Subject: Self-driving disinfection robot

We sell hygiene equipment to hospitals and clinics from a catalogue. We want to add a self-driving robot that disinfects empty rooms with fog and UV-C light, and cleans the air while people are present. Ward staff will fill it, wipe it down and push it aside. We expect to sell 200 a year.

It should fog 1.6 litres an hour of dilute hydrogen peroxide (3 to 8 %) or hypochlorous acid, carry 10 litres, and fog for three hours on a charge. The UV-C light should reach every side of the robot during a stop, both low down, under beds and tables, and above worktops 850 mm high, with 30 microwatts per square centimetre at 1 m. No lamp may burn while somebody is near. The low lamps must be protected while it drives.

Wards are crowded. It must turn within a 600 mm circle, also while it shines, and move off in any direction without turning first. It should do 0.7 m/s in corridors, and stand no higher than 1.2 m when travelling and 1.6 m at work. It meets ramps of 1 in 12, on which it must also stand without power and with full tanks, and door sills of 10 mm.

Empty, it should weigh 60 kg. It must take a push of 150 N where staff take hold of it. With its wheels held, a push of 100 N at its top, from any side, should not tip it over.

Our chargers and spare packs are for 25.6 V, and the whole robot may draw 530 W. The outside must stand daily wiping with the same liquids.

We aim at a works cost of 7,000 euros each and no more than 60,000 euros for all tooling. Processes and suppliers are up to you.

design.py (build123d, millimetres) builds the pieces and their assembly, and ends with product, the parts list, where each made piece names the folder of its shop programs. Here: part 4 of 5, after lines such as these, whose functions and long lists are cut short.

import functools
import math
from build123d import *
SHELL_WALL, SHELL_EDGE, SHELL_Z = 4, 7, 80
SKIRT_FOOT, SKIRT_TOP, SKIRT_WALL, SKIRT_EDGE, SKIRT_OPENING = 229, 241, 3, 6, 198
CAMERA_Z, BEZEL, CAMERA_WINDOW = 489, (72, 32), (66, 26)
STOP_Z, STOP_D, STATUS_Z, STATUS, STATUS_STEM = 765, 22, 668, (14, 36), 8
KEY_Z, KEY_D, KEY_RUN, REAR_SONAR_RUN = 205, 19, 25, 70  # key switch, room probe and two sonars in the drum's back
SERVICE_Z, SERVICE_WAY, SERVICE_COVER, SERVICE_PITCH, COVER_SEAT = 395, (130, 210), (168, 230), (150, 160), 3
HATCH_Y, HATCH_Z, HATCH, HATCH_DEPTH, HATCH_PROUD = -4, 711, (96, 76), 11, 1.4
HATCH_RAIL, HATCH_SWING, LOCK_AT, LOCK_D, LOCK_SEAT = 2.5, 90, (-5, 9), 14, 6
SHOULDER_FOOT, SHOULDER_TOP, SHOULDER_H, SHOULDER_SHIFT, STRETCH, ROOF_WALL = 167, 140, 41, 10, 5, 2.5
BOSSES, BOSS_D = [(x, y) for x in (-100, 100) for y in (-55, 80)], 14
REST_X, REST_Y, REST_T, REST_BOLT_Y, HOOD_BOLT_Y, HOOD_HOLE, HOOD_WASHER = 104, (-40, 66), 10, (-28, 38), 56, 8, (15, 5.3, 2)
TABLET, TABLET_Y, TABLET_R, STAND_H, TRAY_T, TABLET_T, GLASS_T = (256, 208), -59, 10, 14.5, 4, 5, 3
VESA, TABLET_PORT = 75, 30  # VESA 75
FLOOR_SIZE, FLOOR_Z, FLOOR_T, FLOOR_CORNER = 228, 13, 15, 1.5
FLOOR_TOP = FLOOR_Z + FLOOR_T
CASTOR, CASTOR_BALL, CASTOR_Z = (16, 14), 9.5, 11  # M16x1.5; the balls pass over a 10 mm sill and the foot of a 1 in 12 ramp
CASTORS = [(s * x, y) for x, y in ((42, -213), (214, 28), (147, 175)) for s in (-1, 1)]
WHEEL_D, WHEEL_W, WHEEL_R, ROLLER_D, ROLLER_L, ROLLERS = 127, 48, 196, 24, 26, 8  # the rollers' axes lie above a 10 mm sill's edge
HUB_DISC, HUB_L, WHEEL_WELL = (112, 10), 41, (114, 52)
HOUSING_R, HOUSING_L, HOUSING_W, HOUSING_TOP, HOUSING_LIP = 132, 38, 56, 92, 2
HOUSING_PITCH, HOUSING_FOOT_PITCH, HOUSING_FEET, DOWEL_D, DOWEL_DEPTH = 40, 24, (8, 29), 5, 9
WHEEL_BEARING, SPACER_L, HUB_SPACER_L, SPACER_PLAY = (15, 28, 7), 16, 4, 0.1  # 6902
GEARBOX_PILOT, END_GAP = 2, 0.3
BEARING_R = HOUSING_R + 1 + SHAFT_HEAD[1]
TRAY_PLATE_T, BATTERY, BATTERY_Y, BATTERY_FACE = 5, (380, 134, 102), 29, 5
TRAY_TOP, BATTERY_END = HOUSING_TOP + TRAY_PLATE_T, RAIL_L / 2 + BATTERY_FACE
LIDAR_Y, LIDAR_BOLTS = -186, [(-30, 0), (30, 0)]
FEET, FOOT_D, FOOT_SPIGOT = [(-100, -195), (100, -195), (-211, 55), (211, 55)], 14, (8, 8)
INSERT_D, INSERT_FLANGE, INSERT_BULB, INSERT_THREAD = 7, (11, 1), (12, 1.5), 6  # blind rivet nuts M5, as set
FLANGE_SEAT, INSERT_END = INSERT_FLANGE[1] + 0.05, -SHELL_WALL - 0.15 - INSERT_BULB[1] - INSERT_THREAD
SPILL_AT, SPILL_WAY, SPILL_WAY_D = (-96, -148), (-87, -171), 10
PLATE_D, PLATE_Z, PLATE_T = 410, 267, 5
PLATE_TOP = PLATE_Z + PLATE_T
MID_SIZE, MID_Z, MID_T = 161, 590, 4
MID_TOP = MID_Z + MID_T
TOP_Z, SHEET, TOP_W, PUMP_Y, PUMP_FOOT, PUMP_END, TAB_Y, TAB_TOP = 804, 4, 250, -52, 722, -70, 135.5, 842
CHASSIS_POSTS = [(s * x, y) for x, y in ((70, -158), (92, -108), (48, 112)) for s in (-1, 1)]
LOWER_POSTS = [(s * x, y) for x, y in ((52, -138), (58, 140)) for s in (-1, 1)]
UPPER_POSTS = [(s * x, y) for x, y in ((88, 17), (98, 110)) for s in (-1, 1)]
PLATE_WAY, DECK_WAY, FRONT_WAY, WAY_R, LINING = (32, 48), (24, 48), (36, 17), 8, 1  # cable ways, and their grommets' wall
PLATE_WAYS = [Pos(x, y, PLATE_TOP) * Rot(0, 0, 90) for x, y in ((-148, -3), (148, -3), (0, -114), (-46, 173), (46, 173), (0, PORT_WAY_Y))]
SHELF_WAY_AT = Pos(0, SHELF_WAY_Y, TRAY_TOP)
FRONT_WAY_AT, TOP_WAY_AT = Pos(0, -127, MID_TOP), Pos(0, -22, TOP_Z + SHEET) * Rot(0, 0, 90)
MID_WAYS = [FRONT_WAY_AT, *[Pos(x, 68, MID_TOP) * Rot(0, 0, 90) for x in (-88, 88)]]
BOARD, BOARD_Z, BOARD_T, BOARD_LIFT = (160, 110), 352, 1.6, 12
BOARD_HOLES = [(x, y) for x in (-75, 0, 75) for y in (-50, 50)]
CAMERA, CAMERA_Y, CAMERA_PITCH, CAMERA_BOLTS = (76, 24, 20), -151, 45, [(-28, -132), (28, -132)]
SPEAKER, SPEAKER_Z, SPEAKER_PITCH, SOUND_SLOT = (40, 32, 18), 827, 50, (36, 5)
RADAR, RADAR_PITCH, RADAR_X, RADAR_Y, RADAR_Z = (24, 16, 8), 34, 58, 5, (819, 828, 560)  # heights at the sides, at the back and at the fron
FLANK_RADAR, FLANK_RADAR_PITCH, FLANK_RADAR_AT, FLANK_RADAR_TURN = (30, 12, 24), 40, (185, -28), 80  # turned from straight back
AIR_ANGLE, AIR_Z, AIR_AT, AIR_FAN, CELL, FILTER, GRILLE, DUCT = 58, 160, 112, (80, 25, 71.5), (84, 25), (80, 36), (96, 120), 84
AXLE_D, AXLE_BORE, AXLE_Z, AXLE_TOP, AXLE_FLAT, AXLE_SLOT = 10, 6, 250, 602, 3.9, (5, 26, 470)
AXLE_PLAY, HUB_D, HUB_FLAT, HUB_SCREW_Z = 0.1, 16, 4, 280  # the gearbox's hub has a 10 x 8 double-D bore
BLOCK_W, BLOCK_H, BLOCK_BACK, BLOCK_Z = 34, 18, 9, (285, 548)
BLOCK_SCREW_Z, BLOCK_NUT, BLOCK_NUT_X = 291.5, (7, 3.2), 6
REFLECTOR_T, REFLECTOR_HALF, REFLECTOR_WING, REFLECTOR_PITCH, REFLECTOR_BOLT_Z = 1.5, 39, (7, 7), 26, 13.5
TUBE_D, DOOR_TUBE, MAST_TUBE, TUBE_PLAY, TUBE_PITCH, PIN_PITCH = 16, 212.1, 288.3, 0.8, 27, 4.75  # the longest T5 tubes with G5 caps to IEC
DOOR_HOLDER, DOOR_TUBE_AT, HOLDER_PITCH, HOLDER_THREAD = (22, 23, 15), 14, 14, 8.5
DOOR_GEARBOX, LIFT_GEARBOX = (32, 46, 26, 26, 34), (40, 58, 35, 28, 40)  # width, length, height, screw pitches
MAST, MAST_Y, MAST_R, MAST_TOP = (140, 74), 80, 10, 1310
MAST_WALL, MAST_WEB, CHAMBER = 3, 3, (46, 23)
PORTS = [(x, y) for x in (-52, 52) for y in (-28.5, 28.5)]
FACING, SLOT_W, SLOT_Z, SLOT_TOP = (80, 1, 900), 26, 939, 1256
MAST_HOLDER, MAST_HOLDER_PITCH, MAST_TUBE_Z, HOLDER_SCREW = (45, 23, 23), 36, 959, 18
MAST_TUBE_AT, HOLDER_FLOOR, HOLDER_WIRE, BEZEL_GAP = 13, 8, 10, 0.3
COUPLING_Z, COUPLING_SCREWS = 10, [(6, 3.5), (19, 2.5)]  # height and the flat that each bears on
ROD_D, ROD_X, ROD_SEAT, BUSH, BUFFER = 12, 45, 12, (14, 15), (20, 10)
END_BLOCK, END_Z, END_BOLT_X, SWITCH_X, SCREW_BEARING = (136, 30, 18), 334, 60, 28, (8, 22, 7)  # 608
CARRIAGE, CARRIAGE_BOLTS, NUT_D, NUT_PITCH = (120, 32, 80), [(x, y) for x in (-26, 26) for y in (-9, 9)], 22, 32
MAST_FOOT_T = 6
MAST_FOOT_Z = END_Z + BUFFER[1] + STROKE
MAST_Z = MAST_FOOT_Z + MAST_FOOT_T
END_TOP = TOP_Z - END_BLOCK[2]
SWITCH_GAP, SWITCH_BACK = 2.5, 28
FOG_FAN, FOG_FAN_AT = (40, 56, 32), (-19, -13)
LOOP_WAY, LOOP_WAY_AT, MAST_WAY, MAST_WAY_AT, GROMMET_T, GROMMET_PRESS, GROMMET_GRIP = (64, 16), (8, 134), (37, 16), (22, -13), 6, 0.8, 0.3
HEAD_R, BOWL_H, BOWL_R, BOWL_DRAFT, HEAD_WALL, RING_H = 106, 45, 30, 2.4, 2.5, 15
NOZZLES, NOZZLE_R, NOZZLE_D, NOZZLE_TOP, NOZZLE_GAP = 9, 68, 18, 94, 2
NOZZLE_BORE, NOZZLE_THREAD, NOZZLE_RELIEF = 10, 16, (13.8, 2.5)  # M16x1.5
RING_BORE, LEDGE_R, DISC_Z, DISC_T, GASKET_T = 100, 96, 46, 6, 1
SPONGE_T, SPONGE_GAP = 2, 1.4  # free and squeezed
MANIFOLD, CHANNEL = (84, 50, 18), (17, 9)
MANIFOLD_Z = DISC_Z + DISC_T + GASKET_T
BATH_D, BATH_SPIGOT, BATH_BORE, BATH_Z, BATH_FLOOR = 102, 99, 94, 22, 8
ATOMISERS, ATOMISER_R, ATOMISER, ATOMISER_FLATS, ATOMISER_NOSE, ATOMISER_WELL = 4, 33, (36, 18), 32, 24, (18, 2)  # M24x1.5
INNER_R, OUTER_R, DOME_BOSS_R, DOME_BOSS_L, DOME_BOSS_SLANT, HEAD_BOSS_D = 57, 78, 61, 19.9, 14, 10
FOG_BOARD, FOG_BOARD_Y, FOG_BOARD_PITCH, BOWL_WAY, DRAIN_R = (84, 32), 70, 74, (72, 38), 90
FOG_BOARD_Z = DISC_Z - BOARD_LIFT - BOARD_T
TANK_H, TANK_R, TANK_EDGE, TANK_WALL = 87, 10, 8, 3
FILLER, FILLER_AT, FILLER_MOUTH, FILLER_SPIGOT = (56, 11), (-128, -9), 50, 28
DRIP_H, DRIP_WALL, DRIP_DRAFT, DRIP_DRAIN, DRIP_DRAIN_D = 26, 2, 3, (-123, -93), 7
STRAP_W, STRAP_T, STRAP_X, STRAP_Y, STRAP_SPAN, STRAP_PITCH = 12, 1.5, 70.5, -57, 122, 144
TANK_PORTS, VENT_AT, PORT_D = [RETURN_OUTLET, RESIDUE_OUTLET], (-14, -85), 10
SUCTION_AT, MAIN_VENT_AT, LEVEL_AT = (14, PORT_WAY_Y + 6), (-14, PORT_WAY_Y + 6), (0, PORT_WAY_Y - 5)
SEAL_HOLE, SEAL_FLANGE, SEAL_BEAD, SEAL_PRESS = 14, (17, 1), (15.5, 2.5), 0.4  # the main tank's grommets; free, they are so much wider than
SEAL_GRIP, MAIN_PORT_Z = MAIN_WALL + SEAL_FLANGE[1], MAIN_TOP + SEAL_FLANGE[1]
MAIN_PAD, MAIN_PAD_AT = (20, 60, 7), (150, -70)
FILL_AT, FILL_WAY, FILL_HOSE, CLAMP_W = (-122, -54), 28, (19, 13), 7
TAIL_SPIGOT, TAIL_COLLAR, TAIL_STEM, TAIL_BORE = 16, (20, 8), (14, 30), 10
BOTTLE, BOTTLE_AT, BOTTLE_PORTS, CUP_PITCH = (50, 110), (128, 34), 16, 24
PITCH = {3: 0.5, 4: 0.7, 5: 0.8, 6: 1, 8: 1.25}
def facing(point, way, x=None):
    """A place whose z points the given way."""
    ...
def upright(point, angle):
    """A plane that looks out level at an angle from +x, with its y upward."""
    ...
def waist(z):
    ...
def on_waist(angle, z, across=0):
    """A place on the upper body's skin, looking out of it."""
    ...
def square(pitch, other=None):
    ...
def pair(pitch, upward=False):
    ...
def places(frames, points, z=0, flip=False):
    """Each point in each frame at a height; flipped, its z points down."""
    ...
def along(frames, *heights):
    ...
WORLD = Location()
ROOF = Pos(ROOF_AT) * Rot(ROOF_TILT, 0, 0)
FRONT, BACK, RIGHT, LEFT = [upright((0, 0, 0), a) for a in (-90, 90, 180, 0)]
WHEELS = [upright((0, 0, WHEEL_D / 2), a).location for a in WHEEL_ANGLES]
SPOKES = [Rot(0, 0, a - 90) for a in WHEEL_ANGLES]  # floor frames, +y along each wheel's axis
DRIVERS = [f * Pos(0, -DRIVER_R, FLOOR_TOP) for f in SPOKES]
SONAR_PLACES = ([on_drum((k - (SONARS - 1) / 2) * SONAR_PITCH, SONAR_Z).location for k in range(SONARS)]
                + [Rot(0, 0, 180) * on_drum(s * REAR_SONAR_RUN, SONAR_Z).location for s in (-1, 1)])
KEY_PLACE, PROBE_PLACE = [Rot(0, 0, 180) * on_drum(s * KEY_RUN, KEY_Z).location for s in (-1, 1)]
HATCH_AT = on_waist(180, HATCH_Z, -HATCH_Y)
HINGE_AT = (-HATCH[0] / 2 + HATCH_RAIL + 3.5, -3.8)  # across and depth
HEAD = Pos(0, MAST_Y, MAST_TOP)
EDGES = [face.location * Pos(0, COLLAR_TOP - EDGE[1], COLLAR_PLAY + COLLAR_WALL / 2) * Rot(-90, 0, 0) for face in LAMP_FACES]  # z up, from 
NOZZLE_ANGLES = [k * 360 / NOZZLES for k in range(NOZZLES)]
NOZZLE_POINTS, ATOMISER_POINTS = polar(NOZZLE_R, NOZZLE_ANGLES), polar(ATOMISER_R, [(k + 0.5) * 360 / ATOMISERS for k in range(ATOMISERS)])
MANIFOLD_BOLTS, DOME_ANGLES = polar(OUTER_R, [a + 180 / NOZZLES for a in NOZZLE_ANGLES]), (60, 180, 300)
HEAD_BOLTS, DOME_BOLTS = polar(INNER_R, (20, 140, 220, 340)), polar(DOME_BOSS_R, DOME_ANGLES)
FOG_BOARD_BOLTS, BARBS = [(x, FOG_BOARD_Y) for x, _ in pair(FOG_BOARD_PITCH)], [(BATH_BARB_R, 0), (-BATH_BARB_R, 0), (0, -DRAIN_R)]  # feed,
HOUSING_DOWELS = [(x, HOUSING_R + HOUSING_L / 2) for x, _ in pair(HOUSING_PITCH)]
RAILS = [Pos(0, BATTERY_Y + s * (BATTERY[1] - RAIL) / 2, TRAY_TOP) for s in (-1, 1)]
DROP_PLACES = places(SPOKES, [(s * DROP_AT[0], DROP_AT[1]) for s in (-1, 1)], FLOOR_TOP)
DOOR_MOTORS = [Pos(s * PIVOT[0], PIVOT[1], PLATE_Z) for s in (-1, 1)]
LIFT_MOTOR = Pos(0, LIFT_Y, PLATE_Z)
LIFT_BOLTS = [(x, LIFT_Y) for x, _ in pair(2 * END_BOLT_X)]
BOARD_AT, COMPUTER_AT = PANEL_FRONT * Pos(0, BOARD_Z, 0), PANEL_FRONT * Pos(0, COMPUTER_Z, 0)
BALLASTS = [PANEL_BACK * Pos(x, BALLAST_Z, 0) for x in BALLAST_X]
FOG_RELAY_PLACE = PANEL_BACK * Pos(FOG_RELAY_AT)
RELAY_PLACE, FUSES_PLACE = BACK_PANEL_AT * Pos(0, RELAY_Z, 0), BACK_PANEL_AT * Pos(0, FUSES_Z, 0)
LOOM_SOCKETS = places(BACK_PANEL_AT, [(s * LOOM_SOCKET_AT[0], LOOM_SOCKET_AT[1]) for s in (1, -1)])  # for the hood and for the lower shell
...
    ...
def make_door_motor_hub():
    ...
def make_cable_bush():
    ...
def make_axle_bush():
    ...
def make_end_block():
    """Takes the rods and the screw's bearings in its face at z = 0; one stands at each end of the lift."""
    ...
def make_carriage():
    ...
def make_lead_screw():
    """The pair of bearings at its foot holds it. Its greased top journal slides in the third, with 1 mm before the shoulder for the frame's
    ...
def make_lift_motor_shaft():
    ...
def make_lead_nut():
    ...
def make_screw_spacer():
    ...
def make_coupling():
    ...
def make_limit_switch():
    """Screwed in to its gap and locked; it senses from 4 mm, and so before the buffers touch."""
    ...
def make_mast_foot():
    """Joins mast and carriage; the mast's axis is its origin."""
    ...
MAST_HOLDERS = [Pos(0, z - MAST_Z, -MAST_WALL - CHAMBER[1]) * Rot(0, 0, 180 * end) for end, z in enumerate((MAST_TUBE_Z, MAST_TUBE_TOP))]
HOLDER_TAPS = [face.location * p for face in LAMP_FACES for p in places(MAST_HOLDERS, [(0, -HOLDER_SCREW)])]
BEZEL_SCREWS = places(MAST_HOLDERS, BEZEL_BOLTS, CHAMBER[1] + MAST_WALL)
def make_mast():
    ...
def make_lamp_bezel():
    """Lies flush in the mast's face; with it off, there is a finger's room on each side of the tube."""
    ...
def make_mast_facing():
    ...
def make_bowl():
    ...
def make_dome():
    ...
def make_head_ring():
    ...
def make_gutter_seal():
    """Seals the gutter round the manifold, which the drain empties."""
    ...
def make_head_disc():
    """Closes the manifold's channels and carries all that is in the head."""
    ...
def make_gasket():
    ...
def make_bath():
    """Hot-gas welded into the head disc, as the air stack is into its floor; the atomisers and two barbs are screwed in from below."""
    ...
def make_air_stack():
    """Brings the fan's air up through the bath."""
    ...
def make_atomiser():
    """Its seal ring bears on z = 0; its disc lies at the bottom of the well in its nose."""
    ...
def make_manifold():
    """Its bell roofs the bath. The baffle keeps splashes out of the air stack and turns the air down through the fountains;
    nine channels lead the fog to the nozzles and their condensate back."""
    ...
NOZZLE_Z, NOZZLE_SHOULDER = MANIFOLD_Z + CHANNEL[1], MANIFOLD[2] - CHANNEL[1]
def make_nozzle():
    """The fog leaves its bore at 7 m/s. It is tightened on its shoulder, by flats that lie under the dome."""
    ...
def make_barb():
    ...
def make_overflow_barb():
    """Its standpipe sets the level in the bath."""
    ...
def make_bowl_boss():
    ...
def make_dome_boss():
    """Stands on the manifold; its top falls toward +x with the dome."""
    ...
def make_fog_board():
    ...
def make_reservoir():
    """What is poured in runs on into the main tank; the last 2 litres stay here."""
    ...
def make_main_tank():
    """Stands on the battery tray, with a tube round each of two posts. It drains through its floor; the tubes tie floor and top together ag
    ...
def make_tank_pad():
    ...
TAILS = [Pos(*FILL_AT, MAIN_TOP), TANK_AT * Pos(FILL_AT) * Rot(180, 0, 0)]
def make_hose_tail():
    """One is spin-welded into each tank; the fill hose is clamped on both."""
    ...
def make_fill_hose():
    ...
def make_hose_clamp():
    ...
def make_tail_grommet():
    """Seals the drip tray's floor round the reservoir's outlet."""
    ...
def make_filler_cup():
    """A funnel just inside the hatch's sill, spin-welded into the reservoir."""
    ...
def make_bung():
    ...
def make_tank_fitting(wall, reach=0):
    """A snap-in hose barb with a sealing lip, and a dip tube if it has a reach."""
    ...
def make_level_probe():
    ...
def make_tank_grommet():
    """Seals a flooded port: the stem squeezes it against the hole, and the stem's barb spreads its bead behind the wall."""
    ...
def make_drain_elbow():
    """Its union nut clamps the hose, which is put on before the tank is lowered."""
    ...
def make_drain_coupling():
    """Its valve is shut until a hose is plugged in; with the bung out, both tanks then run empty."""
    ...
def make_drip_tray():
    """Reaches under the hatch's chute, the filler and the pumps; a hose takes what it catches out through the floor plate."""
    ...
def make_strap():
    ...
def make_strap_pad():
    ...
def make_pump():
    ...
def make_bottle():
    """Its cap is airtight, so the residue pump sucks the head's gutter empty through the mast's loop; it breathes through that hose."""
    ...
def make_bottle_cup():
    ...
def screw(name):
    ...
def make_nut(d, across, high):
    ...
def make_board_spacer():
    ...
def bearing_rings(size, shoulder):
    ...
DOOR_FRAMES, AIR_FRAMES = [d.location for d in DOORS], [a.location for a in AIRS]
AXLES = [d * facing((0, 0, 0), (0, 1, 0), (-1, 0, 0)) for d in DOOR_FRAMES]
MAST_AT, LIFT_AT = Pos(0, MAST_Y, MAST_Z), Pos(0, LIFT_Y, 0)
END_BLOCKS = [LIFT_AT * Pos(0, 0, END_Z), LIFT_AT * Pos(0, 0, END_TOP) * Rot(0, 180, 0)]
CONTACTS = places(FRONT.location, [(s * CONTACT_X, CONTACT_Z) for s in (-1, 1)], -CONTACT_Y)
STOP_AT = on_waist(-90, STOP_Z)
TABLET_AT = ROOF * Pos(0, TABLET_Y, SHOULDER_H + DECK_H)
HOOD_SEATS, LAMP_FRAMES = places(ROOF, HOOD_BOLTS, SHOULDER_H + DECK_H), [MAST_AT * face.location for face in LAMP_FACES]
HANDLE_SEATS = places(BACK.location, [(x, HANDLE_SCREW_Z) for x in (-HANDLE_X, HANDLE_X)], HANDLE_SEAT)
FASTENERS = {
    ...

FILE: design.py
    "Probe screw": ("ISO4762 M3x8", places(SPEAKER_PLACE, pair(SPEAKER_PITCH), 3) + places(RADARS, pair(RADAR_PITCH), 3)),
    "Front radar screw": ("ISO4762 M3x8", places(FRONT_RADAR, pair(RADAR_PITCH), 3)),
    "Flank radar screw": ("ISO4762 M3x8", places(FLANK_RADARS, pair(FLANK_RADAR_PITCH), 3)),
    "Rest screw": ("ISO7380 M5x14", places(RESTS, REST_BOLTS, TOP_Z, True)),
    "Lead nut screw": ("ISO4762 M4x12", places(LIFT_AT, pair(NUT_PITCH), MAST_Z + CARRIAGE[2] + 4)),
    "Carriage screw": ("ISO7380 M5x16", places(LIFT_AT, CARRIAGE_BOLTS, MAST_FOOT_Z, True) + places(MAST_AT, PORTS, -MAST_FOOT_T, True)),
    "Mast fan screw": ("ISO4762 M3x65", places(MAST_AT * Pos(FOG_FAN_AT), square(FOG_FAN[2]), FOG_FAN[1])),
    "Mast socket screw": ("ISO4762 M3x12", along([MAST_AT * p for p in HOLDER_TAPS], HOLDER_FLOOR)),
    "Bezel screw": ("ISO10642 M3x10", [face * p for face in LAMP_FRAMES for p in BEZEL_SCREWS]),
    "Bowl screw": ("ISO7380 M5x16", places(HEAD, PORTS, HEAD_WALL)),
    "Head screw": ("ISO4762 M4x65", places(HEAD, HEAD_BOLTS, 0, True)),
    "Manifold screw": ("TAPPING 3.5x16", places(HEAD, MANIFOLD_BOLTS, DISC_Z, True)),
    "Dome screw": ("TAPPING 3.5x38", places(HEAD, DOME_BOLTS, DISC_Z, True)),
    "Fog board screw": ("ISO7380 M3x6", places(HEAD, FOG_BOARD_BOLTS, FOG_BOARD_Z, True)),
    "Door socket screw": ("ISO7380 M3x8", places([d * h for d in DOOR_FRAMES for h in DOOR_HOLDERS], HOLDER_BOLTS, -REFLECTOR_T, True)),
    "Reflector screw": ("TAPPING 2.9x9.5", places(DOOR_FRAMES, REFLECTOR_BOLTS, -BLOCK_BACK - REFLECTOR_T, True)),
    "Hub screw": ("ISO4026 M4x4", [axle * RIGHT.location * Pos(0, HUB_SCREW_Z, AXLE_FLAT + 4) for axle in AXLES]),
    "Block screw": ("ISO4026 M4x8", along([door * BLOCK_SCREW_AT for door in DOOR_FRAMES], AXLE_FLAT + 8)),
    "Service cover screw": ("ISO7380 M5x16", along(cover_bolts(), COVER_SEAT)),
    "Shell screw": ("ISO10642 M5x80", places(WORLD, FEET, FLOOR_Z, True)),
    "Roof screw": ("TAPPING 4.2x16", places(ROOF, BOSSES, -SHELL_WALL, True)),
    "Hood screw": ("ISO4762 M5x70", along(HOOD_SEATS, HOOD_WASHER[2])),
    "Tablet screw": ("ISO4762 M4x25", places(TABLET_AT, square(VESA), -ROOF_WALL, True)),
    "Handle screw": ("ISO4762 M6x45", along(HANDLE_SEATS, 1.6)),
}


def fitted(name):
    size, spots = FASTENERS[name]
    return at(screw(size), spots)


def at(piece, spots):
    return [spot * piece for spot in spots]


if __name__ == "__main__":
    wheel_inner, wheel_outer = bearing_rings(WHEEL_BEARING, 19.2)
    screw_inner, screw_outer = bearing_rings(SCREW_BEARING, 12.5)
    wheel_bearings = along(WHEELS, BEARING_R, BEARING_R + WHEEL_BEARING[2] + SPACER_L)
    screw_bearings = along([LIFT_AT], END_Z - 2 * SCREW_BEARING[2], END_Z - SCREW_BEARING[2], END_TOP + SCREW_BEARING[2])
    hubs, rods = along(WHEELS, WHEEL_R - WHEEL_W / 2), places(LIFT_AT, pair(2 * ROD_X))

    mast_holders, door_holders = [f * h for f in LAMP_FRAMES for h in MAST_HOLDERS], [d * h for d in DOOR_FRAMES for h in DOOR_HOLDERS]
    grilles, nozzles = along(AIR_FRAMES, GRILLE_AT), [HEAD * Rot(0, 0, a) * Pos(0, -NOZZLE_R) for a in NOZZLE_ANGLES]
    head_barbs = places(HEAD, BARBS[:1], BATH_Z, True) + places(HEAD, BARBS[2:], DISC_Z, True)
    assembly = Compound(children=[
        Pos(0, 0, FLOOR_Z) * make_floor_plate(),  # Floor plate-1
        *at(make_castor(), places(WORLD, CASTORS, FLOOR_Z)),  # Anti-tip castor
        *at(make_castor_ball(), places(WORLD, CASTORS, FLOOR_Z + CASTOR_BALL_Z)),  # Anti-tip ball
        Location() * make_skirt(),  # Skirt-1
        Location() * make_lower_shell(),  # Lower shell-1
        Location() * make_band(),  # Band-1
        Location() * make_upper_shell(),  # Upper shell-1
        Location() * make_light_strip(),  # Light strip-1
        Location() * make_stripe(),  # Stripe-1
        Location() * make_light_bar(),  # Light bar-1
        FRONT.location * Pos(0, CAMERA_Z, waist(CAMERA_Z) + 2) * make_camera_glass(),  # Camera window-1
        Location() * make_tongue(),  # Tongue-1
        Location() * make_handle(),  # Handle-1
        *at(sleeve(12, 6.4, 1.6), HANDLE_SEATS),  # Handle washer
        Location() * make_dock_block(),  # Dock block-1
        *at(make_contact(), CONTACTS),  # Charging contact
        *at(make_sonar(), SONAR_PLACES),  # Sonar
        STOP_AT * Pos(0, 0, 3) * make_panel_switch(STOP_D, STOP_D + 8, 42),  # Stop switch-1
        STOP_AT * Pos(0, 0, 8) * make_stop_knob(),  # Stop knob-1
        STOP_AT * Pos(0, 0, -SHELL_WALL - 5.35) * sleeve(28, STOP_D, 5),  # Stop switch nut-1
        KEY_PLACE * make_key_switch(),  # Key switch-1
        PROBE_PLACE * make_probe(),  # Room probe-1
        *at(sleeve(25, KEY_D, 4), along([KEY_PLACE, PROBE_PLACE], -SHELL_WALL - 4.22)),  # Key switch nut
        release_place() * make_release_button(),  # Brake release-1
        release_place() * Pos(0, 0, -SHELL_WALL - 4.3) * sleeve(25, KEY_D, 4),  # Brake release nut-1
        on_waist(-90, STATUS_Z) * make_status_light(),  # Status light-1
        HATCH_AT * make_hatch_frame(),  # Hatch frame-1
        HATCH_AT * make_drip_chute(),  # Drip chute-1
        HATCH_AT * make_hatch(),  # Hatch-1
        *at(sleeve(2, 0, 10), [HATCH_AT * facing((HINGE_AT[0], s * (HATCH[1] / 2 - 0.5), HINGE_AT[1]), (0, -s, 0)) for s in (-1, 1)]),  # Hatch pin
        HATCH_AT * Pos(LOCK_AT) * make_lock_barrel(),  # Lock barrel-1
        HATCH_AT * Pos(*LOCK_AT, -LOCK_SEAT - 3) * sleeve(LOCK_D + 5, LOCK_D, 3),  # Lock nut-1
        HATCH_AT * Pos(LOCK_AT) * make_lock_plug(),  # Lock cam-1
        ROOF * make_shoulder(),  # Shoulder-1
        ROOF * Pos(0, 0, SHOULDER_H) * make_deck(),  # Deck-1
        *at(make_roof_boss(), places(ROOF, BOSSES)),  # Roof boss
        *at(make_hood_sleeve(), places(ROOF, HOOD_BOLTS)),  # Hood sleeve
        *at(sleeve(*HOOD_WASHER), HOOD_SEATS),  # Hood washer
        Pos(0, MAST_Y, 0) * make_collar(),  # Collar-1
        *at(make_safety_edge(), [Pos(0, MAST_Y) * p for p in EDGES]),  # Safety edge
        TABLET_AT * make_tablet_stand(),  # Tablet stand-1
        TABLET_AT * Pos(0, 0, STAND_H) * make_tablet_tray(),  # Tablet tray-1
        TABLET_AT * Pos(0, 0, STAND_H + TRAY_T) * make_tablet(),  # Tablet-1
        TABLET_AT * Pos(0, 0, STAND_H + TRAY_T + TABLET_T) * make_tablet_glass(),  # Tablet screen-1
        *at(make_shell_foot(), places(WORLD, FEET, FLOOR_TOP + SKIRT_WALL)),  # Shell foot
        *at(make_shell_insert(), places(WORLD, FEET, SHELL_Z, True) + cover_bolts()),  # Shell insert
        Location() * make_service_cover(),  # Service cover-1
        Location() * make_battery_cover(),  # Battery cover-1

        *at(make_wheel_housing(), along(WHEELS, HOUSING_R)),  # Wheel housing
        *at(sleeve(DOWEL_D, 0, 14), places(SPOKES, HOUSING_DOWELS, FLOOR_TOP - 5.5)),  # Housing dowel
        *at(wheel_outer, wheel_bearings),  # Wheel bearing outer ring
        *at(wheel_inner, wheel_bearings),  # Wheel bearing inner ring
        *at(make_wheel_spacer(), along(WHEELS, BEARING_R + WHEEL_BEARING[2])),  # Wheel spacer
        *at(make_outer_spacer(), along(WHEELS, BEARING_R + WHEEL_BEARING[2])),  # Outer spacer
        *at(make_hub_spacer(), along(hubs, -HUB_SPACER_L)),  # Hub spacer
        *at(make_bearing_sleeve(), along(WHEELS, HOUSING_R + GEARBOX_PILOT + END_GAP)),  # Bearing sleeve
        *at(make_wheel_shaft(), along(WHEELS, HOUSING_R + 1)),  # Wheel shaft
        *at(make_wheel_key(), along(hubs, HUB_L / 2)),  # Wheel key
        *at(make_omni_hub(), hubs),  # Omni hub
        *at(make_roller(), [hub * p for hub in hubs for p in ROLLER_PLACES]),  # Omni roller
        *at(sleeve(21, 8.4, 4), along(hubs, HUB_L)),  # Wheel washer
        *at(make_nut(8, 13, 9.2), along(hubs, HUB_L + 4)),  # Wheel nut
        *at(make_wheel_motor(), along(WHEELS, HOUSING_R)),  # Wheel motor
        *at(make_wheel_motor_shaft(), along(WHEELS, HOUSING_R)),  # Wheel motor shaft
        *at(make_driver(), DRIVERS),  # Wheel driver
        Pos(0, LIDAR_Y, FLOOR_TOP) * make_lidar(),  # Lidar-1
        *at(make_drop_sensor(), DROP_PLACES),  # Drop sensor
        Pos(0, 0, HOUSING_TOP) * make_battery_tray(),  # Battery tray-1
        *at(make_battery_rail(), RAILS),  # Battery rail
        Pos(BATTERY_END, BATTERY_Y, TRAY_TOP) * make_battery(),  # Battery-1
        *at(make_chassis_post(), places(WORLD, CHASSIS_POSTS, FLOOR_TOP)),  # Chassis post
        Pos(0, 0, PLATE_Z) * make_chassis_plate(),  # Chassis plate-1
        *at(make_lower_post(), places(WORLD, LOWER_POSTS, PLATE_TOP)),  # Lower post
        Pos(0, 0, MID_Z) * make_mid_deck(),  # Mid deck-1
        *at(make_upper_post(), places(WORLD, UPPER_POSTS, MID_TOP)),  # Upper post
        Location() * make_top_deck(),  # Top deck-1
        *at(make_hood_rest(), RESTS),  # Hood rest
        *at(make_edge_grommet(PLATE_WAY, PLATE_T), [*PLATE_WAYS, SHELF_WAY_AT]),  # Plate grommet
        Pos(*SPILL_WAY, PLATE_TOP) * make_spill_grommet(),  # Spill grommet-1
        TOP_WAY_AT * make_edge_grommet(DECK_WAY, SHEET),  # Deck grommet-1
        *at(make_edge_grommet(FRONT_WAY, MID_T), MID_WAYS),  # Front grommet
        Pos(*LOOP_WAY_AT, MID_Z + (MID_T - GROMMET_T) / 2) * make_loop_grommet(),  # Loop grommet-1
        *at(turned((3, -0.9), (4.35, -0.9), (4.35, 0), (5.5, 0), (5.5, 4), (3, 4)), TAB_NUTS),  # Handle nut

        Location() * make_panel(),  # Electrics panel-1
        *at(make_board_spacer(), places(BOARD_AT, BOARD_HOLES) + places(HEAD, FOG_BOARD_BOLTS, DISC_Z, True)),  # Board spacer
        BOARD_AT * Pos(0, 0, BOARD_LIFT) * make_control_board(),  # Control board-1
        COMPUTER_AT * make_computer(),  # Computer-1
        *at(make_ballast(), BALLASTS),  # Ballast
        FOG_RELAY_PLACE * make_fog_relay(),  # Fog relay-1
        Location() * make_back_panel(),  # Back panel-1
        RELAY_PLACE * make_relay(),  # Stop relay-1
        FUSES_PLACE * make_fuse_block(),  # Fuse block-1
        *at(make_loom_socket(), LOOM_SOCKETS),  # Loom socket
        Location() * make_camera_bracket(),  # Camera bracket-1
        CAMERA_AT * make_camera(),  # Depth camera-1
        *at(make_radar(), [*RADARS, FRONT_RADAR]),  # Presence sensor
        *at(make_flank_radar(), FLANK_RADARS),  # Flank radar
        SPEAKER_PLACE * make_speaker(),  # Speaker-1
        *at(make_air_bracket(), AIR_TOPS),  # Air bracket
        *at(make_fan(*AIR_FAN, 4), along(AIR_FRAMES, AIR_AT - AIR_FAN[1])),  # Air fan
        *at(make_plasma_cell(), along(AIR_FRAMES, AIR_AT + SHEET)),  # Plasma cell
        *at(make_grille(), grilles),  # Air grille
        *at(make_filter(), along(grilles, -DUCT_L)),  # Air filter

        DOOR_FRAMES[0] * make_right_door(),  # Right door-1
        DOOR_FRAMES[1] * make_left_door(),  # Left door-1
        *at(make_lower_door_block(), DOOR_FRAMES),  # Lower door block
        *at(make_upper_door_block(), DOOR_FRAMES),  # Upper door block
        *at(make_nut(4, *BLOCK_NUT), along([d * BLOCK_SCREW_AT for d in DOOR_FRAMES], BLOCK_NUT_X)),  # Block nut
        *at(make_reflector(), [d * REFLECTOR_AT for d in DOOR_FRAMES]),  # Reflector
        *at(make_door_holder(), door_holders),  # Door lamp socket
        *at(make_tube(DOOR_TUBE), [h * Pos(0, 0, DOOR_TUBE_AT) * Rot(-90, 0, 0) for h in door_holders[::2]]),  # Door tube
        *at(make_door_axle(), AXLES),  # Door axle
        *at(make_cable_bush(), along(AXLES, AXLE_TOP)),  # Cable bush
        *at(make_axle_bush(), along(DOOR_MOTORS, MID_TOP - PLATE_Z)),  # Axle bush
        *at(make_worm_motor(DOOR_GEARBOX, 25, 32, HUB_D), DOOR_MOTORS),  # Door motor
        *at(make_door_motor_hub(), along(AXLES, PLATE_Z)),  # Door motor hub

        LIFT_MOTOR * make_worm_motor(LIFT_GEARBOX, 34, 57, 12),  # Lift motor-1
        LIFT_MOTOR * make_lift_motor_shaft(),  # Lift motor shaft-1
        LIFT_MOTOR * Pos(0, 0, COUPLING_Z) * make_coupling(),  # Coupling-1
        *at(make_lift_pillar(), places(WORLD, LIFT_BOLTS, PLATE_TOP)),  # Lift pillar
        *at(make_end_block(), END_BLOCKS),  # End block
        *at(make_nut(5, 8, 6.2), places(WORLD, LIFT_BOLTS, END_TOP, True)),  # Top block nut
        *at(screw_outer, screw_bearings),  # Screw bearing outer ring
        *at(screw_inner, screw_bearings),  # Screw bearing inner ring
        END_BLOCKS[0] * make_lead_screw(),  # Lead screw-1
        END_BLOCKS[0] * Pos(0, 0, -2 * SCREW_BEARING[2] - 5) * make_screw_spacer(),  # Screw spacer-1
        *at(make_nut(8, 13, 4), along(END_BLOCKS[:1], -2 * SCREW_BEARING[2] - 9, -2 * SCREW_BEARING[2] - 13)),  # Screw lock nut
        *at(make_limit_switch(), places(END_BLOCKS, [(SWITCH_X, 0)])),  # Limit switch
        *at(make_nut(8, 13, 4), places(END_BLOCKS, [(SWITCH_X, 0)], -END_BLOCK[2], True)),  # Switch nut
        *at(sleeve(ROD_D, 0, END_TOP - END_Z + 2 * ROD_SEAT), along(rods, END_Z - ROD_SEAT)),  # Guide rod
        *at(sleeve(BUFFER[0], ROD_D - 0.2, BUFFER[1]), along(rods, END_Z) + along(rods, END_TOP - BUFFER[1])),  # Buffer
        LIFT_AT * Pos(0, 0, MAST_Z) * make_carriage(),  # Carriage-1
        *at(sleeve(BUSH[0] + 0.06, ROD_D + 0.08, BUSH[1]), along(rods, MAST_Z) + along(rods, MAST_Z + CARRIAGE[2] - BUSH[1])),  # Guide bush
        LIFT_AT * Pos(0, 0, MAST_Z + CARRIAGE[2]) * make_lead_nut(),  # Lead nut-1
        MAST_AT * Pos(0, 0, -MAST_FOOT_T) * make_mast_foot(),  # Mast foot-1
        MAST_AT * Pos(*MAST_WAY_AT, -GROMMET_T) * make_mast_grommet(),  # Mast grommet-1
        MAST_AT * make_mast(),  # Mast-1
        upright((0, MAST_Y - MAST[1] / 2 + FACING[1] - 0.1, (MAST_TOP + FACING[2]) / 2), -90).location * make_mast_facing(),  # Mast facing-1
        *at(make_mast_holder(), mast_holders),  # Mast lamp socket
        *at(make_tube(MAST_TUBE), [h * Pos(0, 0, MAST_TUBE_AT) * Rot(-90, 0, 0) for h in mast_holders[::2]]),  # Mast tube
        *at(make_lamp_bezel(), along(LAMP_FRAMES, -MAST_WALL)),  # Lamp bezel
        MAST_AT * Pos(FOG_FAN_AT) * make_fan(*FOG_FAN, 3),  # Fog fan-1

        HEAD * make_bowl(),  # Head bowl-1
        *at(make_bowl_boss(), places(HEAD, HEAD_BOLTS, HEAD_WALL)),  # Bowl boss
        HEAD * Pos(0, 0, BOWL_H) * make_head_ring(),  # Head ring-1
        HEAD * Pos(0, 0, DISC_Z - (SPONGE_GAP + SPONGE_T) / 2) * make_gutter_seal(),  # Gutter seal-1
        HEAD * Pos(0, 0, DISC_Z) * make_head_disc(),  # Head disc-1
        HEAD * Pos(0, 0, DISC_Z + DISC_T - 0.1 * GASKET_T) * make_gasket(),  # Manifold gasket-1
        HEAD * Pos(0, 0, MANIFOLD_Z) * make_manifold(),  # Manifold-1
        HEAD * Pos(0, 0, BATH_Z) * make_bath(),  # Bath-1
        HEAD * Pos(0, 0, BATH_Z) * make_air_stack(),  # Air stack-1
        *at(make_atomiser(), places(HEAD, ATOMISER_POINTS, BATH_Z)),  # Atomiser
        *at(make_barb(), head_barbs + places(WORLD, [DRIP_DRAIN], MID_Z, True) + places(WORLD, [SPILL_AT], FLOOR_TOP)),  # Hose barb
        HEAD * Pos(*BARBS[1], BATH_Z) * Rot(180, 0, 0) * make_overflow_barb(),  # Overflow barb-1
        *at(make_nozzle(), along(nozzles, NOZZLE_Z)),  # Nozzle
        *at(make_dome_boss(), [HEAD * Rot(0, 0, a - 90) * Pos(DOME_BOSS_R, 0, MANIFOLD_Z + MANIFOLD[2]) for a in DOME_ANGLES]),  # Dome boss
        HEAD * Pos(0, 0, BOWL_H + RING_H) * make_dome(),  # Head dome-1
        HEAD * Pos(0, FOG_BOARD_Y, FOG_BOARD_Z) * make_fog_board(),  # Fog board-1

        Pos(0, 0, MID_TOP) * make_drip_tray(),  # Drip tray-1

        TANK_AT * make_reservoir(),  # Reservoir-1
        *at(make_strap(), STRAPS),  # Tank strap
        *at(make_strap_pad(), along(STRAPS, STRAP_HALF[-1][1] - STRAP_T / 2)),  # Strap pad
        TANK_AT * Pos(*FILLER_AT, TANK_H) * make_filler_cup(),  # Filler cup-1
        TANK_AT * Pos(*FILLER_AT, TANK_H + FILLER[1]) * make_bung(),  # Filler bung-1
        *at(make_tank_fitting(TANK_WALL, TANK_H - 6), places(TANK_AT, TANK_PORTS, TANK_H)),  # Tank fitting
        TANK_AT * Pos(*VENT_AT, TANK_H) * make_tank_fitting(TANK_WALL),  # Upper vent fitting-1
        Location() * make_main_tank(),  # Main tank-1
        *at(make_tank_pad(), places(Pos(0, MAIN_PAD_AT[1]), pair(2 * MAIN_PAD_AT[0]), PLATE_Z)),  # Tank pad
        *at(make_tank_grommet(), MAIN_PORTS),  # Tank grommet
        Pos(*MAIN_VENT_AT, MAIN_PORT_Z) * make_tank_fitting(SEAL_GRIP),  # Lower vent fitting-1
        Pos(*SUCTION_AT, MAIN_PORT_Z) * make_tank_fitting(SEAL_GRIP, MAIN_PORT_Z - TRAY_TOP - 7),  # Suction fitting-1
        Pos(*LEVEL_AT, MAIN_PORT_Z) * make_level_probe(),  # Level probe-1
        ELBOW_AT * Pos(0, 0, SEAL_FLANGE[1]) * make_drain_elbow(),  # Drain elbow-1
        OUTLET_AT * make_drain_coupling(),  # Drain coupling-1
        OUTLET_AT * Pos(0, 0, -SKIRT_WALL - 4.45) * sleeve(25, KEY_D, 4),  # Drain coupling nut-1
        *at(make_hose_tail(), TAILS),  # Hose tail
        TAILS[0] * Pos(0, 0, TAIL_COLLAR[1]) * make_fill_hose(),  # Fill hose-1
        *at(make_hose_clamp(), along(TAILS, TAIL_COLLAR[1] + CLAMP_W)),  # Hose clamp
        Pos(*FILL_AT, MID_Z) * make_tail_grommet(),  # Tail grommet-1
        *at(make_pump(), PUMPS),  # Pump
        Pos(*BOTTLE_AT, MID_TOP) * make_bottle_cup(),  # Bottle cup-1
        Pos(*BOTTLE_AT, MID_TOP + 7) * make_bottle(),  # Recovery bottle-1

        *fitted("Motor screw"),  # Motor screw
        *fitted("Housing screw"),  # Housing screw
        *fitted("Floor screw"),  # Floor screw
        *fitted("Driver screw"),  # Driver screw
        *fitted("Dock screw"),  # Dock screw
        *fitted("Contact screw"),  # Contact screw
        *fitted("Sensor screw"),  # Sensor screw
        *fitted("Tray screw"),  # Tray screw
        *fitted("Rail screw"),  # Rail screw
        *fitted("Battery screw"),  # Battery screw
        *fitted("Plate screw"),  # Plate screw
        *fitted("Frame screw"),  # Frame screw
        *fitted("Panel foot screw"),  # Panel foot screw
        *fitted("Panel head screw"),  # Panel head screw
        *fitted("Unit screw"),  # Unit screw
        *fitted("Back panel screw"),  # Back panel screw
        *fitted("Board screw"),  # Board screw
        *fitted("Door motor screw"),  # Door motor screw
        *fitted("Lift motor screw"),  # Lift motor screw
        *fitted("Air fan screw"),  # Air fan screw
        *fitted("Air bracket screw"),  # Air bracket screw
        *fitted("Foot block screw"),  # Foot block screw
        *fitted("Top block screw"),  # Top block screw
        *fitted("Rod set screw"),  # Rod set screw
        *fitted("Coupling screw"),  # Coupling screw
        *fitted("Mid deck screw"),  # Mid deck screw
        *fitted("Upper post screw"),  # Upper post screw
        *fitted("Top deck screw"),  # Top deck screw
        *fitted("Camera screw"),  # Camera screw
        *fitted("Camera bracket screw"),  # Camera bracket screw
        *fitted("Strap screw"),  # Strap screw
        *fitted("Cup screw"),  # Cup screw
        *fitted("Pump screw"),  # Pump screw
        *fitted("Probe screw"),  # Probe screw
        *fitted("Front radar screw"),  # Front radar screw
        *fitted("Flank radar screw"),  # Flank radar screw
        *fitted("Rest screw"),  # Rest screw
        *fitted("Lead nut screw"),  # Lead nut screw
        *fitted("Carriage screw"),  # Carriage screw
        *fitted("Mast fan screw"),  # Mast fan screw
        *fitted("Mast socket screw"),  # Mast socket screw
        *fitted("Bezel screw"),  # Bezel screw
        *fitted("Bowl screw"),  # Bowl screw
        *fitted("Head screw"),  # Head screw
        *fitted("Manifold screw"),  # Manifold screw
        *fitted("Dome screw"),  # Dome screw
        *fitted("Fog board screw"),  # Fog board screw
        *fitted("Door socket screw"),  # Door socket screw
        *fitted("Reflector screw"),  # Reflector screw
        *fitted("Hub screw"),  # Hub screw
        *fitted("Block screw"),  # Block screw
        *fitted("Service cover screw"),  # Service cover screw
        *fitted("Shell screw"),  # Shell screw
        *fitted("Roof screw"),  # Roof screw
        *fitted("Hood screw"),  # Hood screw
        *fitted("Tablet screw"),  # Tablet screw
        *fitted("Handle screw"),  # Handle screw
    ])

    def copies(name, first, last=None):
        return [f"{name}-{k}" for k in range(first, (last or first) + 1)]

    def share(name, k, each):
        """The copies that belong to the k-th unit, counted from 0."""
        return copies(name, k * each + 1, k * each + each)

    def screws(name, k=0, of=1):
        return share(name, k, len(FASTENERS[name][1]) // of)

    def way(place, local=(0, 0, 1)):
        return [round(c, 5) for c in (place * Pos(local)).position - place.position]

    def put(names, source=None, travel=40):
        return {"put": [names] if isinstance(names, str) else names, **({"from": source, "travel": travel} if source else {})}

    def fasten(name, k=0, of=1, further=2):
        """One step for each way that these screws point."""
        size, spots = FASTENERS[name]
        steps = {}
        for copy in screws(name, k, of):
            steps.setdefault(tuple(way(spots[int(copy.rpartition("-")[2]) - 1])), []).append(copy)
        return [put(names, list(source), float(size.rpartition("x")[2]) + further) for source, names in steps.items()]

    def group(name, steps, source, travel):
        return [{"group": name, "steps": steps}, put("@" + name, source, travel)]

    def made(material, finish):
        return {"material": material, "finish": finish}

    def bought(name, finish, grams=None, material=None, threads=(), **more):
        return {"bought": name, "finish": finish, **({"grams": grams} if grams else {}), **({"material": material} if material else {}), **({"threads": list(threads)} if threads else {}), **more}

    def thread(d, start, end, male=False, pitch=None):
        return {"male": male, "d": d, "pitch": pitch or PITCH[d], "from": list(start), "to": list(end)}

    def taps(d, points, z0, z1):
        return [thread(d, (x, y, z0), (x, y, z1)) for x, y in points]

    ABOVE, BELOW, AHEAD, BEHIND = [0, 0, 1], [0, 0, -1], [0, -1, 0], [0, 1, 0]
    WHITE, BLACK, ALU = "#eceef0 plastic", "#141416 plastic", "aluminium"
    PLATE, BAR, PROFILE_ALLOY = "aluminium 5052-H32", "aluminium 6061-T6", "aluminium 6063-T6"
    OMNI, TABLET_UNIT = "double-row omni wheel 127 x 48 mm with 24 mm rollers, 50 kg, keyed 15 mm bore", "12 inch touch tablet 12 V 10 W, VESA 75"
    WHEEL_MOTOR = "brushless motor 24 V 60 W 3000 rpm with planetary gearbox 25:1, spring-applied brake 0.12 N m and encoder"
    DOOR_MOTOR = "worm gear motor 24 V 4 W 7.5 rpm with hollow double-D output, Hall encoder and two end switches"
    LIFT_UNIT, SCREW_UNIT = "worm gear motor 24 V 30 W 10:1 500 rpm with Hall encoder", "lead screw Tr12x3, stainless, ends machined, with polymer flange nut"
    STAINLESS, IN_FOG = made("stainless steel 316", "stainless steel"), [f"{name} screw" for name in ("Carriage", "Mast fan", "Mast socket", "Bezel", "Bowl", "Head", "Manifold", "Dome", "Fog board")]
    STOP_UNIT, LOCK_UNIT = "emergency stop switch 22 mm, two NC contacts, twist release", "quarter-turn cam lock 14 mm with detent"
    CASTOR_UNIT = "screw-in ball transfer unit M16x1.5, 350 N, with locking patch"

    made_pieces = {
        "Floor plate": made("mild steel S235", "black paint"), "Skirt": made("ASA", "#8d9096 plastic"), "Lower shell": made("HDPE", WHITE), "Upper shell": made("HDPE", WHITE),
        "Stripe": made("PA12", "#12122a paint"), "Camera window": made("acrylic", "#3a3a44 clear"), "Tongue": made("PA12", "#0c0c18 paint"), "Handle": made("PA12", "#eceef0 paint"),
        "Dock block": made("PA12", BLACK), "Charging contact": made("brass C360", "nickel"), "Hatch frame": made("PA12", "#eceef0 paint"), "Hatch": made("PA12", "#eceef0 paint"),
        "Shoulder": made("ASA", "#d6d8dc paint"), "Deck": made("ASA", BLACK), "Roof boss": made("ABS", WHITE), "Collar": made("PA12", "#62666c plastic"),
        "Tablet stand": made("PA12", BLACK), "Tablet tray": made("ABS", WHITE), "Shell foot": made(BAR, ALU), "Wheel housing": made(BAR, ALU),
        "Wheel spacer": made("stainless steel 303", "stainless steel"), "Bearing sleeve": made(BAR, ALU), "Wheel shaft": made("stainless steel 303", "stainless steel"),
        "Battery tray": made("mild steel S235", "black paint"), "Chassis post": made(PROFILE_ALLOY, ALU), "Chassis plate": made(PLATE, ALU), "Lower post": made(PROFILE_ALLOY, ALU),
        "Mid deck": made(PLATE, ALU), "Upper post": made(PROFILE_ALLOY, ALU), "Top deck": made(PLATE, ALU), "Electrics panel": made(PLATE, ALU),
        "Control board": made("FR4", "green plastic"), "Camera bracket": made(PLATE, ALU), "Air bracket": made(PLATE, ALU), "Air grille": made("PA12", "#eceef0 paint"),
        "Right door": made("ASA", WHITE), "Left door": made("ASA", WHITE), "Lower door block": made("PA12", WHITE), "Upper door block": made("PA12", WHITE),
        "Reflector": made("aluminium 1050-H14", "#eef0f3 aluminium"), "Door axle": made("stainless steel 304", "stainless steel"), "Lift pillar": made(BAR, ALU), "End block": made(BAR, ALU),
        "Screw spacer": made("stainless steel 303", "stainless steel"), "Carriage": made(BAR, ALU), "Mast foot": made(PLATE, ALU), "Mast": made(PROFILE_ALLOY, "#e4e6e9 paint"),
        "Mast facing": made(PLATE, "#7d8088 paint"), "Head bowl": made("ASA", WHITE), "Bowl boss": made("ABS", WHITE), "Head ring": made(BAR, "#a9adb3 aluminium"),
        "Head disc": made("PP", WHITE), "Manifold gasket": made("silicone", "#b8452f rubber"), "Manifold": made("PP", WHITE), "Nozzle": made("PP", WHITE),
        "Dome boss": made("ABS", WHITE), "Head dome": made("ASA", WHITE), "Fog board": made("FR4", "green plastic"), "Drip tray": made("ASA", "#8d9096 plastic"),
        "Reservoir": made("HDPE", "#dfe6e2 plastic"), "Tank strap": made("stainless steel 304", "stainless steel"), "Bottle cup": made("PA12", "#62666c plastic"),
        "Service cover": made("PA12", "#eceef0 paint"), "Loop grommet": made("silicone", "#b8452f rubber"), "Mast grommet": made("silicone", "#b8452f rubber"),
        "Battery cover": made("PA12", "#eceef0 paint"), "Battery rail": made(BAR, ALU), "Back panel": made(PLATE, ALU), "Hood rest": made(PLATE, ALU), "Hood sleeve": made("ABS", WHITE),
        "Lamp bezel": made(PLATE, "#e4e6e9 paint"), "Filler cup": made("HDPE", "#dfe6e2 plastic"),
        "Outer spacer": made("stainless steel 303", "stainless steel"), "Hub spacer": made("stainless steel 303", "stainless steel"),
        "Drip chute": made("PA12", WHITE), "Bath": made("PP", WHITE), "Air stack": made("PP", WHITE),
        "Main tank": made("HDPE", "#dfe6e2 plastic"), "Hose tail": made("HDPE", "#dfe6e2 plastic"), "Tail grommet": made("silicone", "#b8452f rubber"),
    }
    made_pieces["Nozzle"]["threads"] = [thread(NOZZLE_THREAD, (0, 0, 0), (0, 0, NOZZLE_SHOULDER - NOZZLE_RELIEF[1]), True, 1.5)]
    made_pieces["Manifold"]["threads"] = [thread(NOZZLE_THREAD, (x, y, MANIFOLD[2]), (x, y, CHANNEL[1]), pitch=1.5) for x, y in NOZZLE_POINTS]
    bought_pieces = {
        "Band": bought("EPDM sponge T profile 18 mm, cut to length and glued to a loop", "black rubber", 150, "rubber EPDM"),
        "Light strip": bought("self-adhesive silicone LED strip 20 x 4, 24 V 8 W", "#cfc6ff plastic", 80, "silicone"),
        "Light bar": bought("self-adhesive PU-coated LED strip 12 x 2, 24 V 1 W", "#dfe2ff plastic", 3, "TPU"),
        "Sonar": bought("ultrasonic range sensor, two 10 mm transducers in snap-in sleeves, 5 V", BLACK, 12, "ABS"),
        "Stop switch": bought(STOP_UNIT, "#8a8d92 plastic", 30, "PA6", [thread(STOP_D, (0, 0, 0), (0, 0, -16), True, 1.5)]), "Stop knob": bought(STOP_UNIT, "#b3201c plastic", 8, "PA6"),
        "Stop switch nut": bought("ring nut M22x1.5", BLACK, 2, "PA6", [thread(STOP_D, (0, 0, 0), (0, 0, 5), pitch=1.5)]),
        "Key switch": bought("key switch 19 mm 24 V 5 A: off, on and a spring-return reset", "chrome", 35, "zinc", [thread(KEY_D, (0, 0, 0), (0, 0, -16), True, 1)]),
        "Key switch nut": bought("ring nut M19x1", "zinc steel", 5, "zinc", [thread(KEY_D, (0, 0, 0), (0, 0, 4), pitch=1)]),
        "Brake release": bought("momentary push button 19 mm 24 V 5 A, IP65", "stainless steel", 22, "stainless steel 304", [thread(KEY_D, (0, 0, 0), (0, 0, -16), True, 1)]),
        "Brake release nut": bought("ring nut M19x1", "zinc steel", 5, "zinc", [thread(KEY_D, (0, 0, 0), (0, 0, 4), pitch=1)]),
        "Status light": bought("snap-in LED indicator 14 x 36, 24 V 0.3 W", "#b9c4ff plastic", 3, "PC"),
        "Safety edge": bought("self-adhesive miniature safety edge 5 x 5, cut to length, four-wire, 10 N at 1 mm, 2 mm overtravel", "#62666c rubber", 2, "rubber EPDM"),
        "Hatch pin": {"bought": "ISO2338 2x10"}, "Lock nut": bought("ring nut M14x1", "zinc steel", 3, "zinc", [thread(LOCK_D, (0, 0, 0), (0, 0, 3), pitch=1)]),
        "Lock barrel": bought(LOCK_UNIT, "#4a4c50 paint", 9, "zinc", [thread(LOCK_D, (0, 0, 0), (0, 0, -HATCH_DEPTH), True, 1)]), "Lock cam": bought(LOCK_UNIT, "#4a4c50 paint", 11, "zinc"),
        "Tablet": bought(TABLET_UNIT, "#3c4350 plastic", 560, "aluminium 6061-T6", taps(4, square(VESA), 0, TABLET_T - 0.3)), "Tablet screen": bought(TABLET_UNIT, "#e6e8f4 plastic", 220, "glass"),
        "Shell insert": bought("ribbed blind rivet nut M5 for plastics, large flange, grip 3 to 5", "stainless steel", 3, "stainless steel 304",
                               [thread(5, (0, 0, INSERT_END + INSERT_THREAD), (0, 0, INSERT_END))], set=True),
        "Housing dowel": {"bought": "ISO2338 5x14"},
        "Wheel bearing outer ring": {"bought": "BEARING 6902"}, "Wheel bearing inner ring": {"bought": "BEARING 6902"},
        "Wheel key": bought("parallel key DIN 6885 A 5x5x25", "steel", 5, "steel C45"),
        "Omni hub": bought(OMNI, ALU, 400, BAR), "Omni roller": bought(OMNI, "black rubber", 16, "TPU"),
        "Wheel washer": bought("thick washer DIN 7349 M8", "zinc steel", 9, "mild steel S235"), "Wheel nut": {"bought": "ISO7040 M8"},
        "Wheel motor": bought(WHEEL_MOTOR, "#2a2c30 paint", 960), "Wheel motor shaft": bought(WHEEL_MOTOR, "steel", 33, "steel C45"),
        "Wheel driver": bought("brushless servo driver 24 V 10 A with brake output and a release input that feeds the brake directly, CAN", "#2a2c30 paint", 180),
        "Lidar": bought("2D lidar 25 m, 5 V 2 W", BLACK, 150), "Drop sensor": bought("infrared time-of-flight drop sensor 5 V, slanted, open collector", BLACK, 6, "ABS"),
        "Anti-tip castor": bought(CASTOR_UNIT, "zinc steel", 17, "steel C45", [thread(CASTOR[0], (0, 0, 0), (0, 0, CASTOR[1]), True, 1.5)]),
        "Anti-tip ball": bought(CASTOR_UNIT, "stainless steel", 3.5, "stainless steel 420"), "Hood washer": bought("thick washer DIN 7349 M5", "blackened steel", 2, "mild steel S235"),
        "Presence sensor": bought("24 GHz presence radar 24 V 0.4 W, 120 degrees by 6 m, contact shut while nobody is there", BLACK, 8, "ABS"),
        "Flank radar": bought("60 GHz obstacle radar 5 V 0.5 W, 120 degrees by 0.05 to 2 m, serial", BLACK, 14, "ABS"),
        "Loom socket": bought("latching 20-way connector on a flange, 5 A a pin", BLACK, 18, "PA6"), "Block nut": {"bought": "ISO4032 M4"},
        "Battery": bought("slide-in LiFePO4 battery 25.6 V 36 Ah with BMS protection, thermistor, 40 A fuse and a charge port behind a diode", "#27406b paint", 10000),
        "Handle nut": {"bought": "CLINCH M6"}, "Handle washer": {"bought": "ISO7089 M6"}, "Cable bush": bought("silicone cable bush for a 6 mm bore", "black rubber", None, "silicone"),
        **{f"{name} grommet": bought(f"snap-in edge grommet {w} x {h}", "black rubber", 2, "rubber EPDM") for name, (w, h) in (("Plate", PLATE_WAY), ("Deck", DECK_WAY), ("Front", FRONT_WAY))},
        "Gutter seal": bought("closed-cell silicone foam strip 3.5 x 2, cut to length", "#b8452f rubber", 1, "foam"), "Strap pad": bought("self-adhesive EPDM foam tape 15 x 4", "black rubber", 2, "foam"),
        "Board spacer": bought("hex spacer M3x12, male-female", "nickel", 2, "brass C360", [thread(3, (0, 0, 0), (0, 0, -6), True), thread(3, (0, 0, BOARD_LIFT), (0, 0, BOARD_LIFT - 7))]),
        "Computer": bought("fanless computer 9-36 V 25 W with WLAN and inertial unit", "#34373c paint", 900),
        "Ballast": bought("potted instant-start ballast 24 V for three 11 to 16 W UV-C tubes, with enable input", "#c9ccd0 paint", 260),
        "Stop relay": bought("two-channel safety contactor 24 V 40 A with monitored manual reset and enable input", "#d9b520 plastic", 260),
        "Fog relay": bought("sealed flange-mount relay, contact 30 V 20 A, coil 12 V 1.5 W with diode", BLACK, 40, "PA6"),
        "Fuse block": bought("mini blade fuse block, twelve ways on two bars, with negative bar, 32 V 60 A", BLACK, 170),
        "Depth camera": bought("depth camera, USB, 5 V 2 W", "#2a2c30 paint", 70, BAR, taps(3, pair(CAMERA_PITCH), 0, 6)),
        "Room probe": bought("panel-mount room probe for peroxide, PM2.5, humidity and temperature, 5 V", "#8a8d92 plastic", 40, None, [thread(KEY_D, (0, 0, 0), (0, 0, -16), True, 1)]),
        "Speaker": bought("boxed speaker 4 ohm 3 W", BLACK, 35),
        "Air fan": bought("coated high-pressure fan 80 x 25, 24 V 8 W, 170 Pa", BLACK, 110, "PBT-GF30"),
        "Fog fan": bought("coated counter-rotating fan 40 x 56, 24 V 12 W, 46 m3/h, 450 Pa", BLACK, 90, "PBT-GF30"),
        "Plasma cell": bought("two-pole plasma air cell 24 V 4 W with its generator and M4 inserts", "#55595f plastic", 210, "PBT-GF30", taps(4, square(AIR_FAN[2]), 0, 10)),
        "Air filter": bought("PM2.5 and carbon filter 80 x 80 x 36 with foam edges", "#d8d4c4 plastic", 35, "PP"),
        "Door lamp socket": bought("shunted twist-lock G5 lamp socket, 22 wide", "#e8e4d8 plastic", 9, "PBT-GF30", taps(3, HOLDER_BOLTS, 0, HOLDER_THREAD)),
        "Mast lamp socket": bought("shunted twist-lock G5 lamp socket, 45 wide", "#8a8d92 plastic", 20, "PBT-GF30", taps(3, BEZEL_BOLTS, MAST_HOLDER[1], MAST_HOLDER[1] - HOLDER_THREAD)),
        "Door tube": bought("low-ozone UV-C tube G11T5, 11 W, G5", "#cfe0e6 plastic", 28, "glass"), "Mast tube": bought("low-ozone UV-C tube G16T5, 16 W, G5", "#cfe0e6 plastic", 36, "glass"),
        "Axle bush": bought("flanged polymer bush 10 x 12 x 7", "#d9c75a plastic", 1, "acetal (POM)"), "Guide bush": bought("polymer bush 12 x 14 x 15", "#d9c75a plastic", 1, "acetal (POM)"),
        "Door motor": bought(DOOR_MOTOR, "zinc steel", 170, None, taps(3, gearbox_bolts(DOOR_GEARBOX), 0, -9)),
        "Door motor hub": bought(DOOR_MOTOR, "steel", 40, "steel C45", [thread(4, (-HUB_D / 2, 0, HUB_SCREW_Z - PLATE_Z), (-HUB_FLAT, 0, HUB_SCREW_Z - PLATE_Z))]),
        "Lift motor": bought(LIFT_UNIT, "zinc steel", 420, None, taps(4, gearbox_bolts(LIFT_GEARBOX), 0, -9)), "Lift motor shaft": bought(LIFT_UNIT, "steel", 35, "steel C45"),
        "Coupling": bought("beam coupling 6 / 8 mm for set screws", ALU, 18, BAR, [thread(4, (0, -10, z), (0, -flat - 0.5, z)) for z, flat in COUPLING_SCREWS]), "Top block nut": {"bought": "ISO7040 M5"},
        "Screw bearing outer ring": {"bought": "BEARING 608"}, "Screw bearing inner ring": {"bought": "BEARING 608"},
        "Lead screw": bought(SCREW_UNIT, "stainless steel", 350, "stainless steel 304", [thread(8, (0, 0, -17), (0, 0, -27), True)]), "Lead nut": bought(SCREW_UNIT, "#d9c75a plastic", 16, "acetal (POM)"),
        "Screw lock nut": {"bought": "ISO4035 M8"}, "Switch nut": bought("thin nut M8x1", "nickel", 3, "brass C360", [thread(8, (0, 0, 0), (0, 0, 4), pitch=1)]),
        "Limit switch": bought("inductive proximity sensor M8, factor 1, 4 mm, PNP, 24 V", "nickel", 14, "brass C360", [thread(8, (0, 0, BUFFER[1] - SWITCH_GAP), (0, 0, 4 - SWITCH_BACK), True, 1)]),
        "Guide rod": bought("ground shaft 12 h6 x 476, hardened stainless", "stainless steel", 421, "stainless steel 420"), "Buffer": bought("rubber buffer ring 20 x 12 x 10", "black rubber", 2, "rubber NBR"),
        "Hose barb": bought("hose barb M6 with seal ring, for 4 mm hose", WHITE, 1, "PP", [thread(6, (0, 0, 0), (0, 0, -5), True)]),
        "Overflow barb": bought("hose barb M6 with seal ring and standpipe, for 4 mm hose", WHITE, 1, "PP", [thread(6, (0, 0, 0), (0, 0, -5), True)]),
        "Atomiser": bought("potted ultrasonic bath atomiser 1.7 MHz, 24 V 30 W, 400 ml/h under 20 to 35 mm of liquid, with driver, dry-run cut-out and M24x1.5 nose with seal ring",
                           "stainless steel", 70, "stainless steel 316", [thread(ATOMISER_NOSE, (0, 0, 0), (0, 0, BATH_FLOOR), True, 1.5)]),
        "Upper vent fitting": bought(f"snap-in hose barb with sealing lip for a {TANK_WALL} mm wall, for 4 mm hose", WHITE, 1, "PP"),
        "Lower vent fitting": bought("push-in hose barb with a barbed 10 mm stem, for 4 mm hose", WHITE, 1, "PP"),
        "Suction fitting": bought("push-in hose barb with a barbed 10 mm stem and long dip tube, for 4 mm hose", WHITE, 4, "PP"),
        "Tank grommet": bought("EPDM tank grommet, 60 Shore A, for a 14 mm hole and a 10 mm stem", "black rubber", None, "rubber EPDM"),
        "Drain elbow": bought("push-in tank elbow with a barbed 10 mm stem and a union nut for 8 x 10 hose", WHITE, 3, "PP"),
        "Drain coupling": bought("panel-mount quick coupling 19 mm with shut-off valve, EPDM seals and a union nut for 8 x 10 hose, sold with its plug", "#8d9096 plastic", 10, "PP",
                                 [thread(KEY_D, (0, 0, 0), (0, 0, -16), True, 1)]),
        "Drain coupling nut": bought("ring nut M19x1", "zinc steel", 5, "zinc", [thread(KEY_D, (0, 0, 0), (0, 0, 4), pitch=1)]),
        "Fill hose": bought("silicone hose 13 x 19, cut to length", "#cfe0e6 rubber", 55, "silicone"), "Hose clamp": bought("stepless ear clamp 19 mm", "stainless steel", 3, "stainless steel 304"),
        "Spill grommet": bought("snap-in grommet for a 10 mm hole, 7 mm bore", "black rubber", None, "rubber EPDM"), "Tank pad": bought("self-adhesive EPDM foam tape 20 x 7", "black rubber", 2, "foam"),
        "Filler bung": bought("vented silicone bung 50 mm with grip", "#2f6fb5 rubber", 22, "silicone"), "Tank fitting": bought("snap-in hose barb with sealing lip and dip tube, for 4 mm hose", WHITE, 3, "PP"),
        "Level probe": bought("push-in capacitive level probe 5 V with a barbed 10 mm stem", BLACK, 12, "PP"), "Pump": bought("peristaltic pump 24 V 5 W 40 ml/min", "#2f6fb5 plastic", 110),
        "Recovery bottle": bought("HDPE bottle 150 ml with sealed two-port cap", "#dfe6e2 plastic", 25, "HDPE"),
    }

    def wheel_steps(k):
        out, name = way(WHEELS[k]), lambda piece: f"{piece}-{k + 1}"
        back = [-c for c in out]
        rings = lambda n: [f"Wheel bearing {ring} ring-{2 * k + n}" for ring in ("outer", "inner")]
        return group(f"wheel unit {k + 1}", [
            put(name("Wheel housing")), put(share("Housing dowel", k, 2), BELOW, 12), put(rings(2), back, 45), put([name("Wheel spacer"), name("Outer spacer")], back, 40), put(rings(1), back, 30),
            put(name("Wheel shaft"), back, 100), put(name("Bearing sleeve"), back, 20), put(name("Hub spacer"), out, 65), put(name("Wheel key"), ABOVE, 6),
            put([name("Omni hub"), *share("Omni roller", k, 2 * ROLLERS)], out, 60), put(name("Wheel washer"), out, 15), put(name("Wheel nut"), out, 15),
            put([name("Wheel motor"), name("Wheel motor shaft")], back, 20), *fasten("Motor screw", k, 3, 110)], ABOVE, 120)

    def air_steps(k):
        out = way(AIR_FRAMES[k])
        return group(f"air cleaner {k + 1}", [put(f"Air bracket-{k + 1}"), put(f"Plasma cell-{k + 1}", out), put(f"Air fan-{k + 1}", [-c for c in out]), *fasten("Air fan screw", k, 2)], BELOW, 40)

    def lamp_steps(name, tube, sockets, source, travel):
        return group(name, [put(tube), put(sockets[0], BELOW, 10), put(sockets[1], ABOVE, 10)], source, travel)

    def door_steps(k):
        """The door without its skin, while the lower shell is still off and a driver reaches both set screws."""
        out = way(DOOR_FRAMES[k])
        back = [-c for c in out]
        lamps = [step for n in range(3 * k, 3 * k + 3) for step in lamp_steps(f"door lamp {n + 1}", f"Door tube-{n + 1}", share("Door lamp socket", n, 2), back, 30)]
        return [*group(f"door {k + 1}", [put(f"Reflector-{k + 1}"), *lamps, *fasten("Door socket screw", k, 2), put([f"Lower door block-{k + 1}", f"Upper door block-{k + 1}"], out, 20),
                                         put(f"Block nut-{k + 1}", ABOVE, 20), *fasten("Reflector screw", k, 2)], out, 130), put(f"Door axle-{k + 1}", ABOVE, 360),
                *fasten("Hub screw", k, 2), *fasten("Block screw", k, 2, 8), put(f"Cable bush-{k + 1}", ABOVE)]
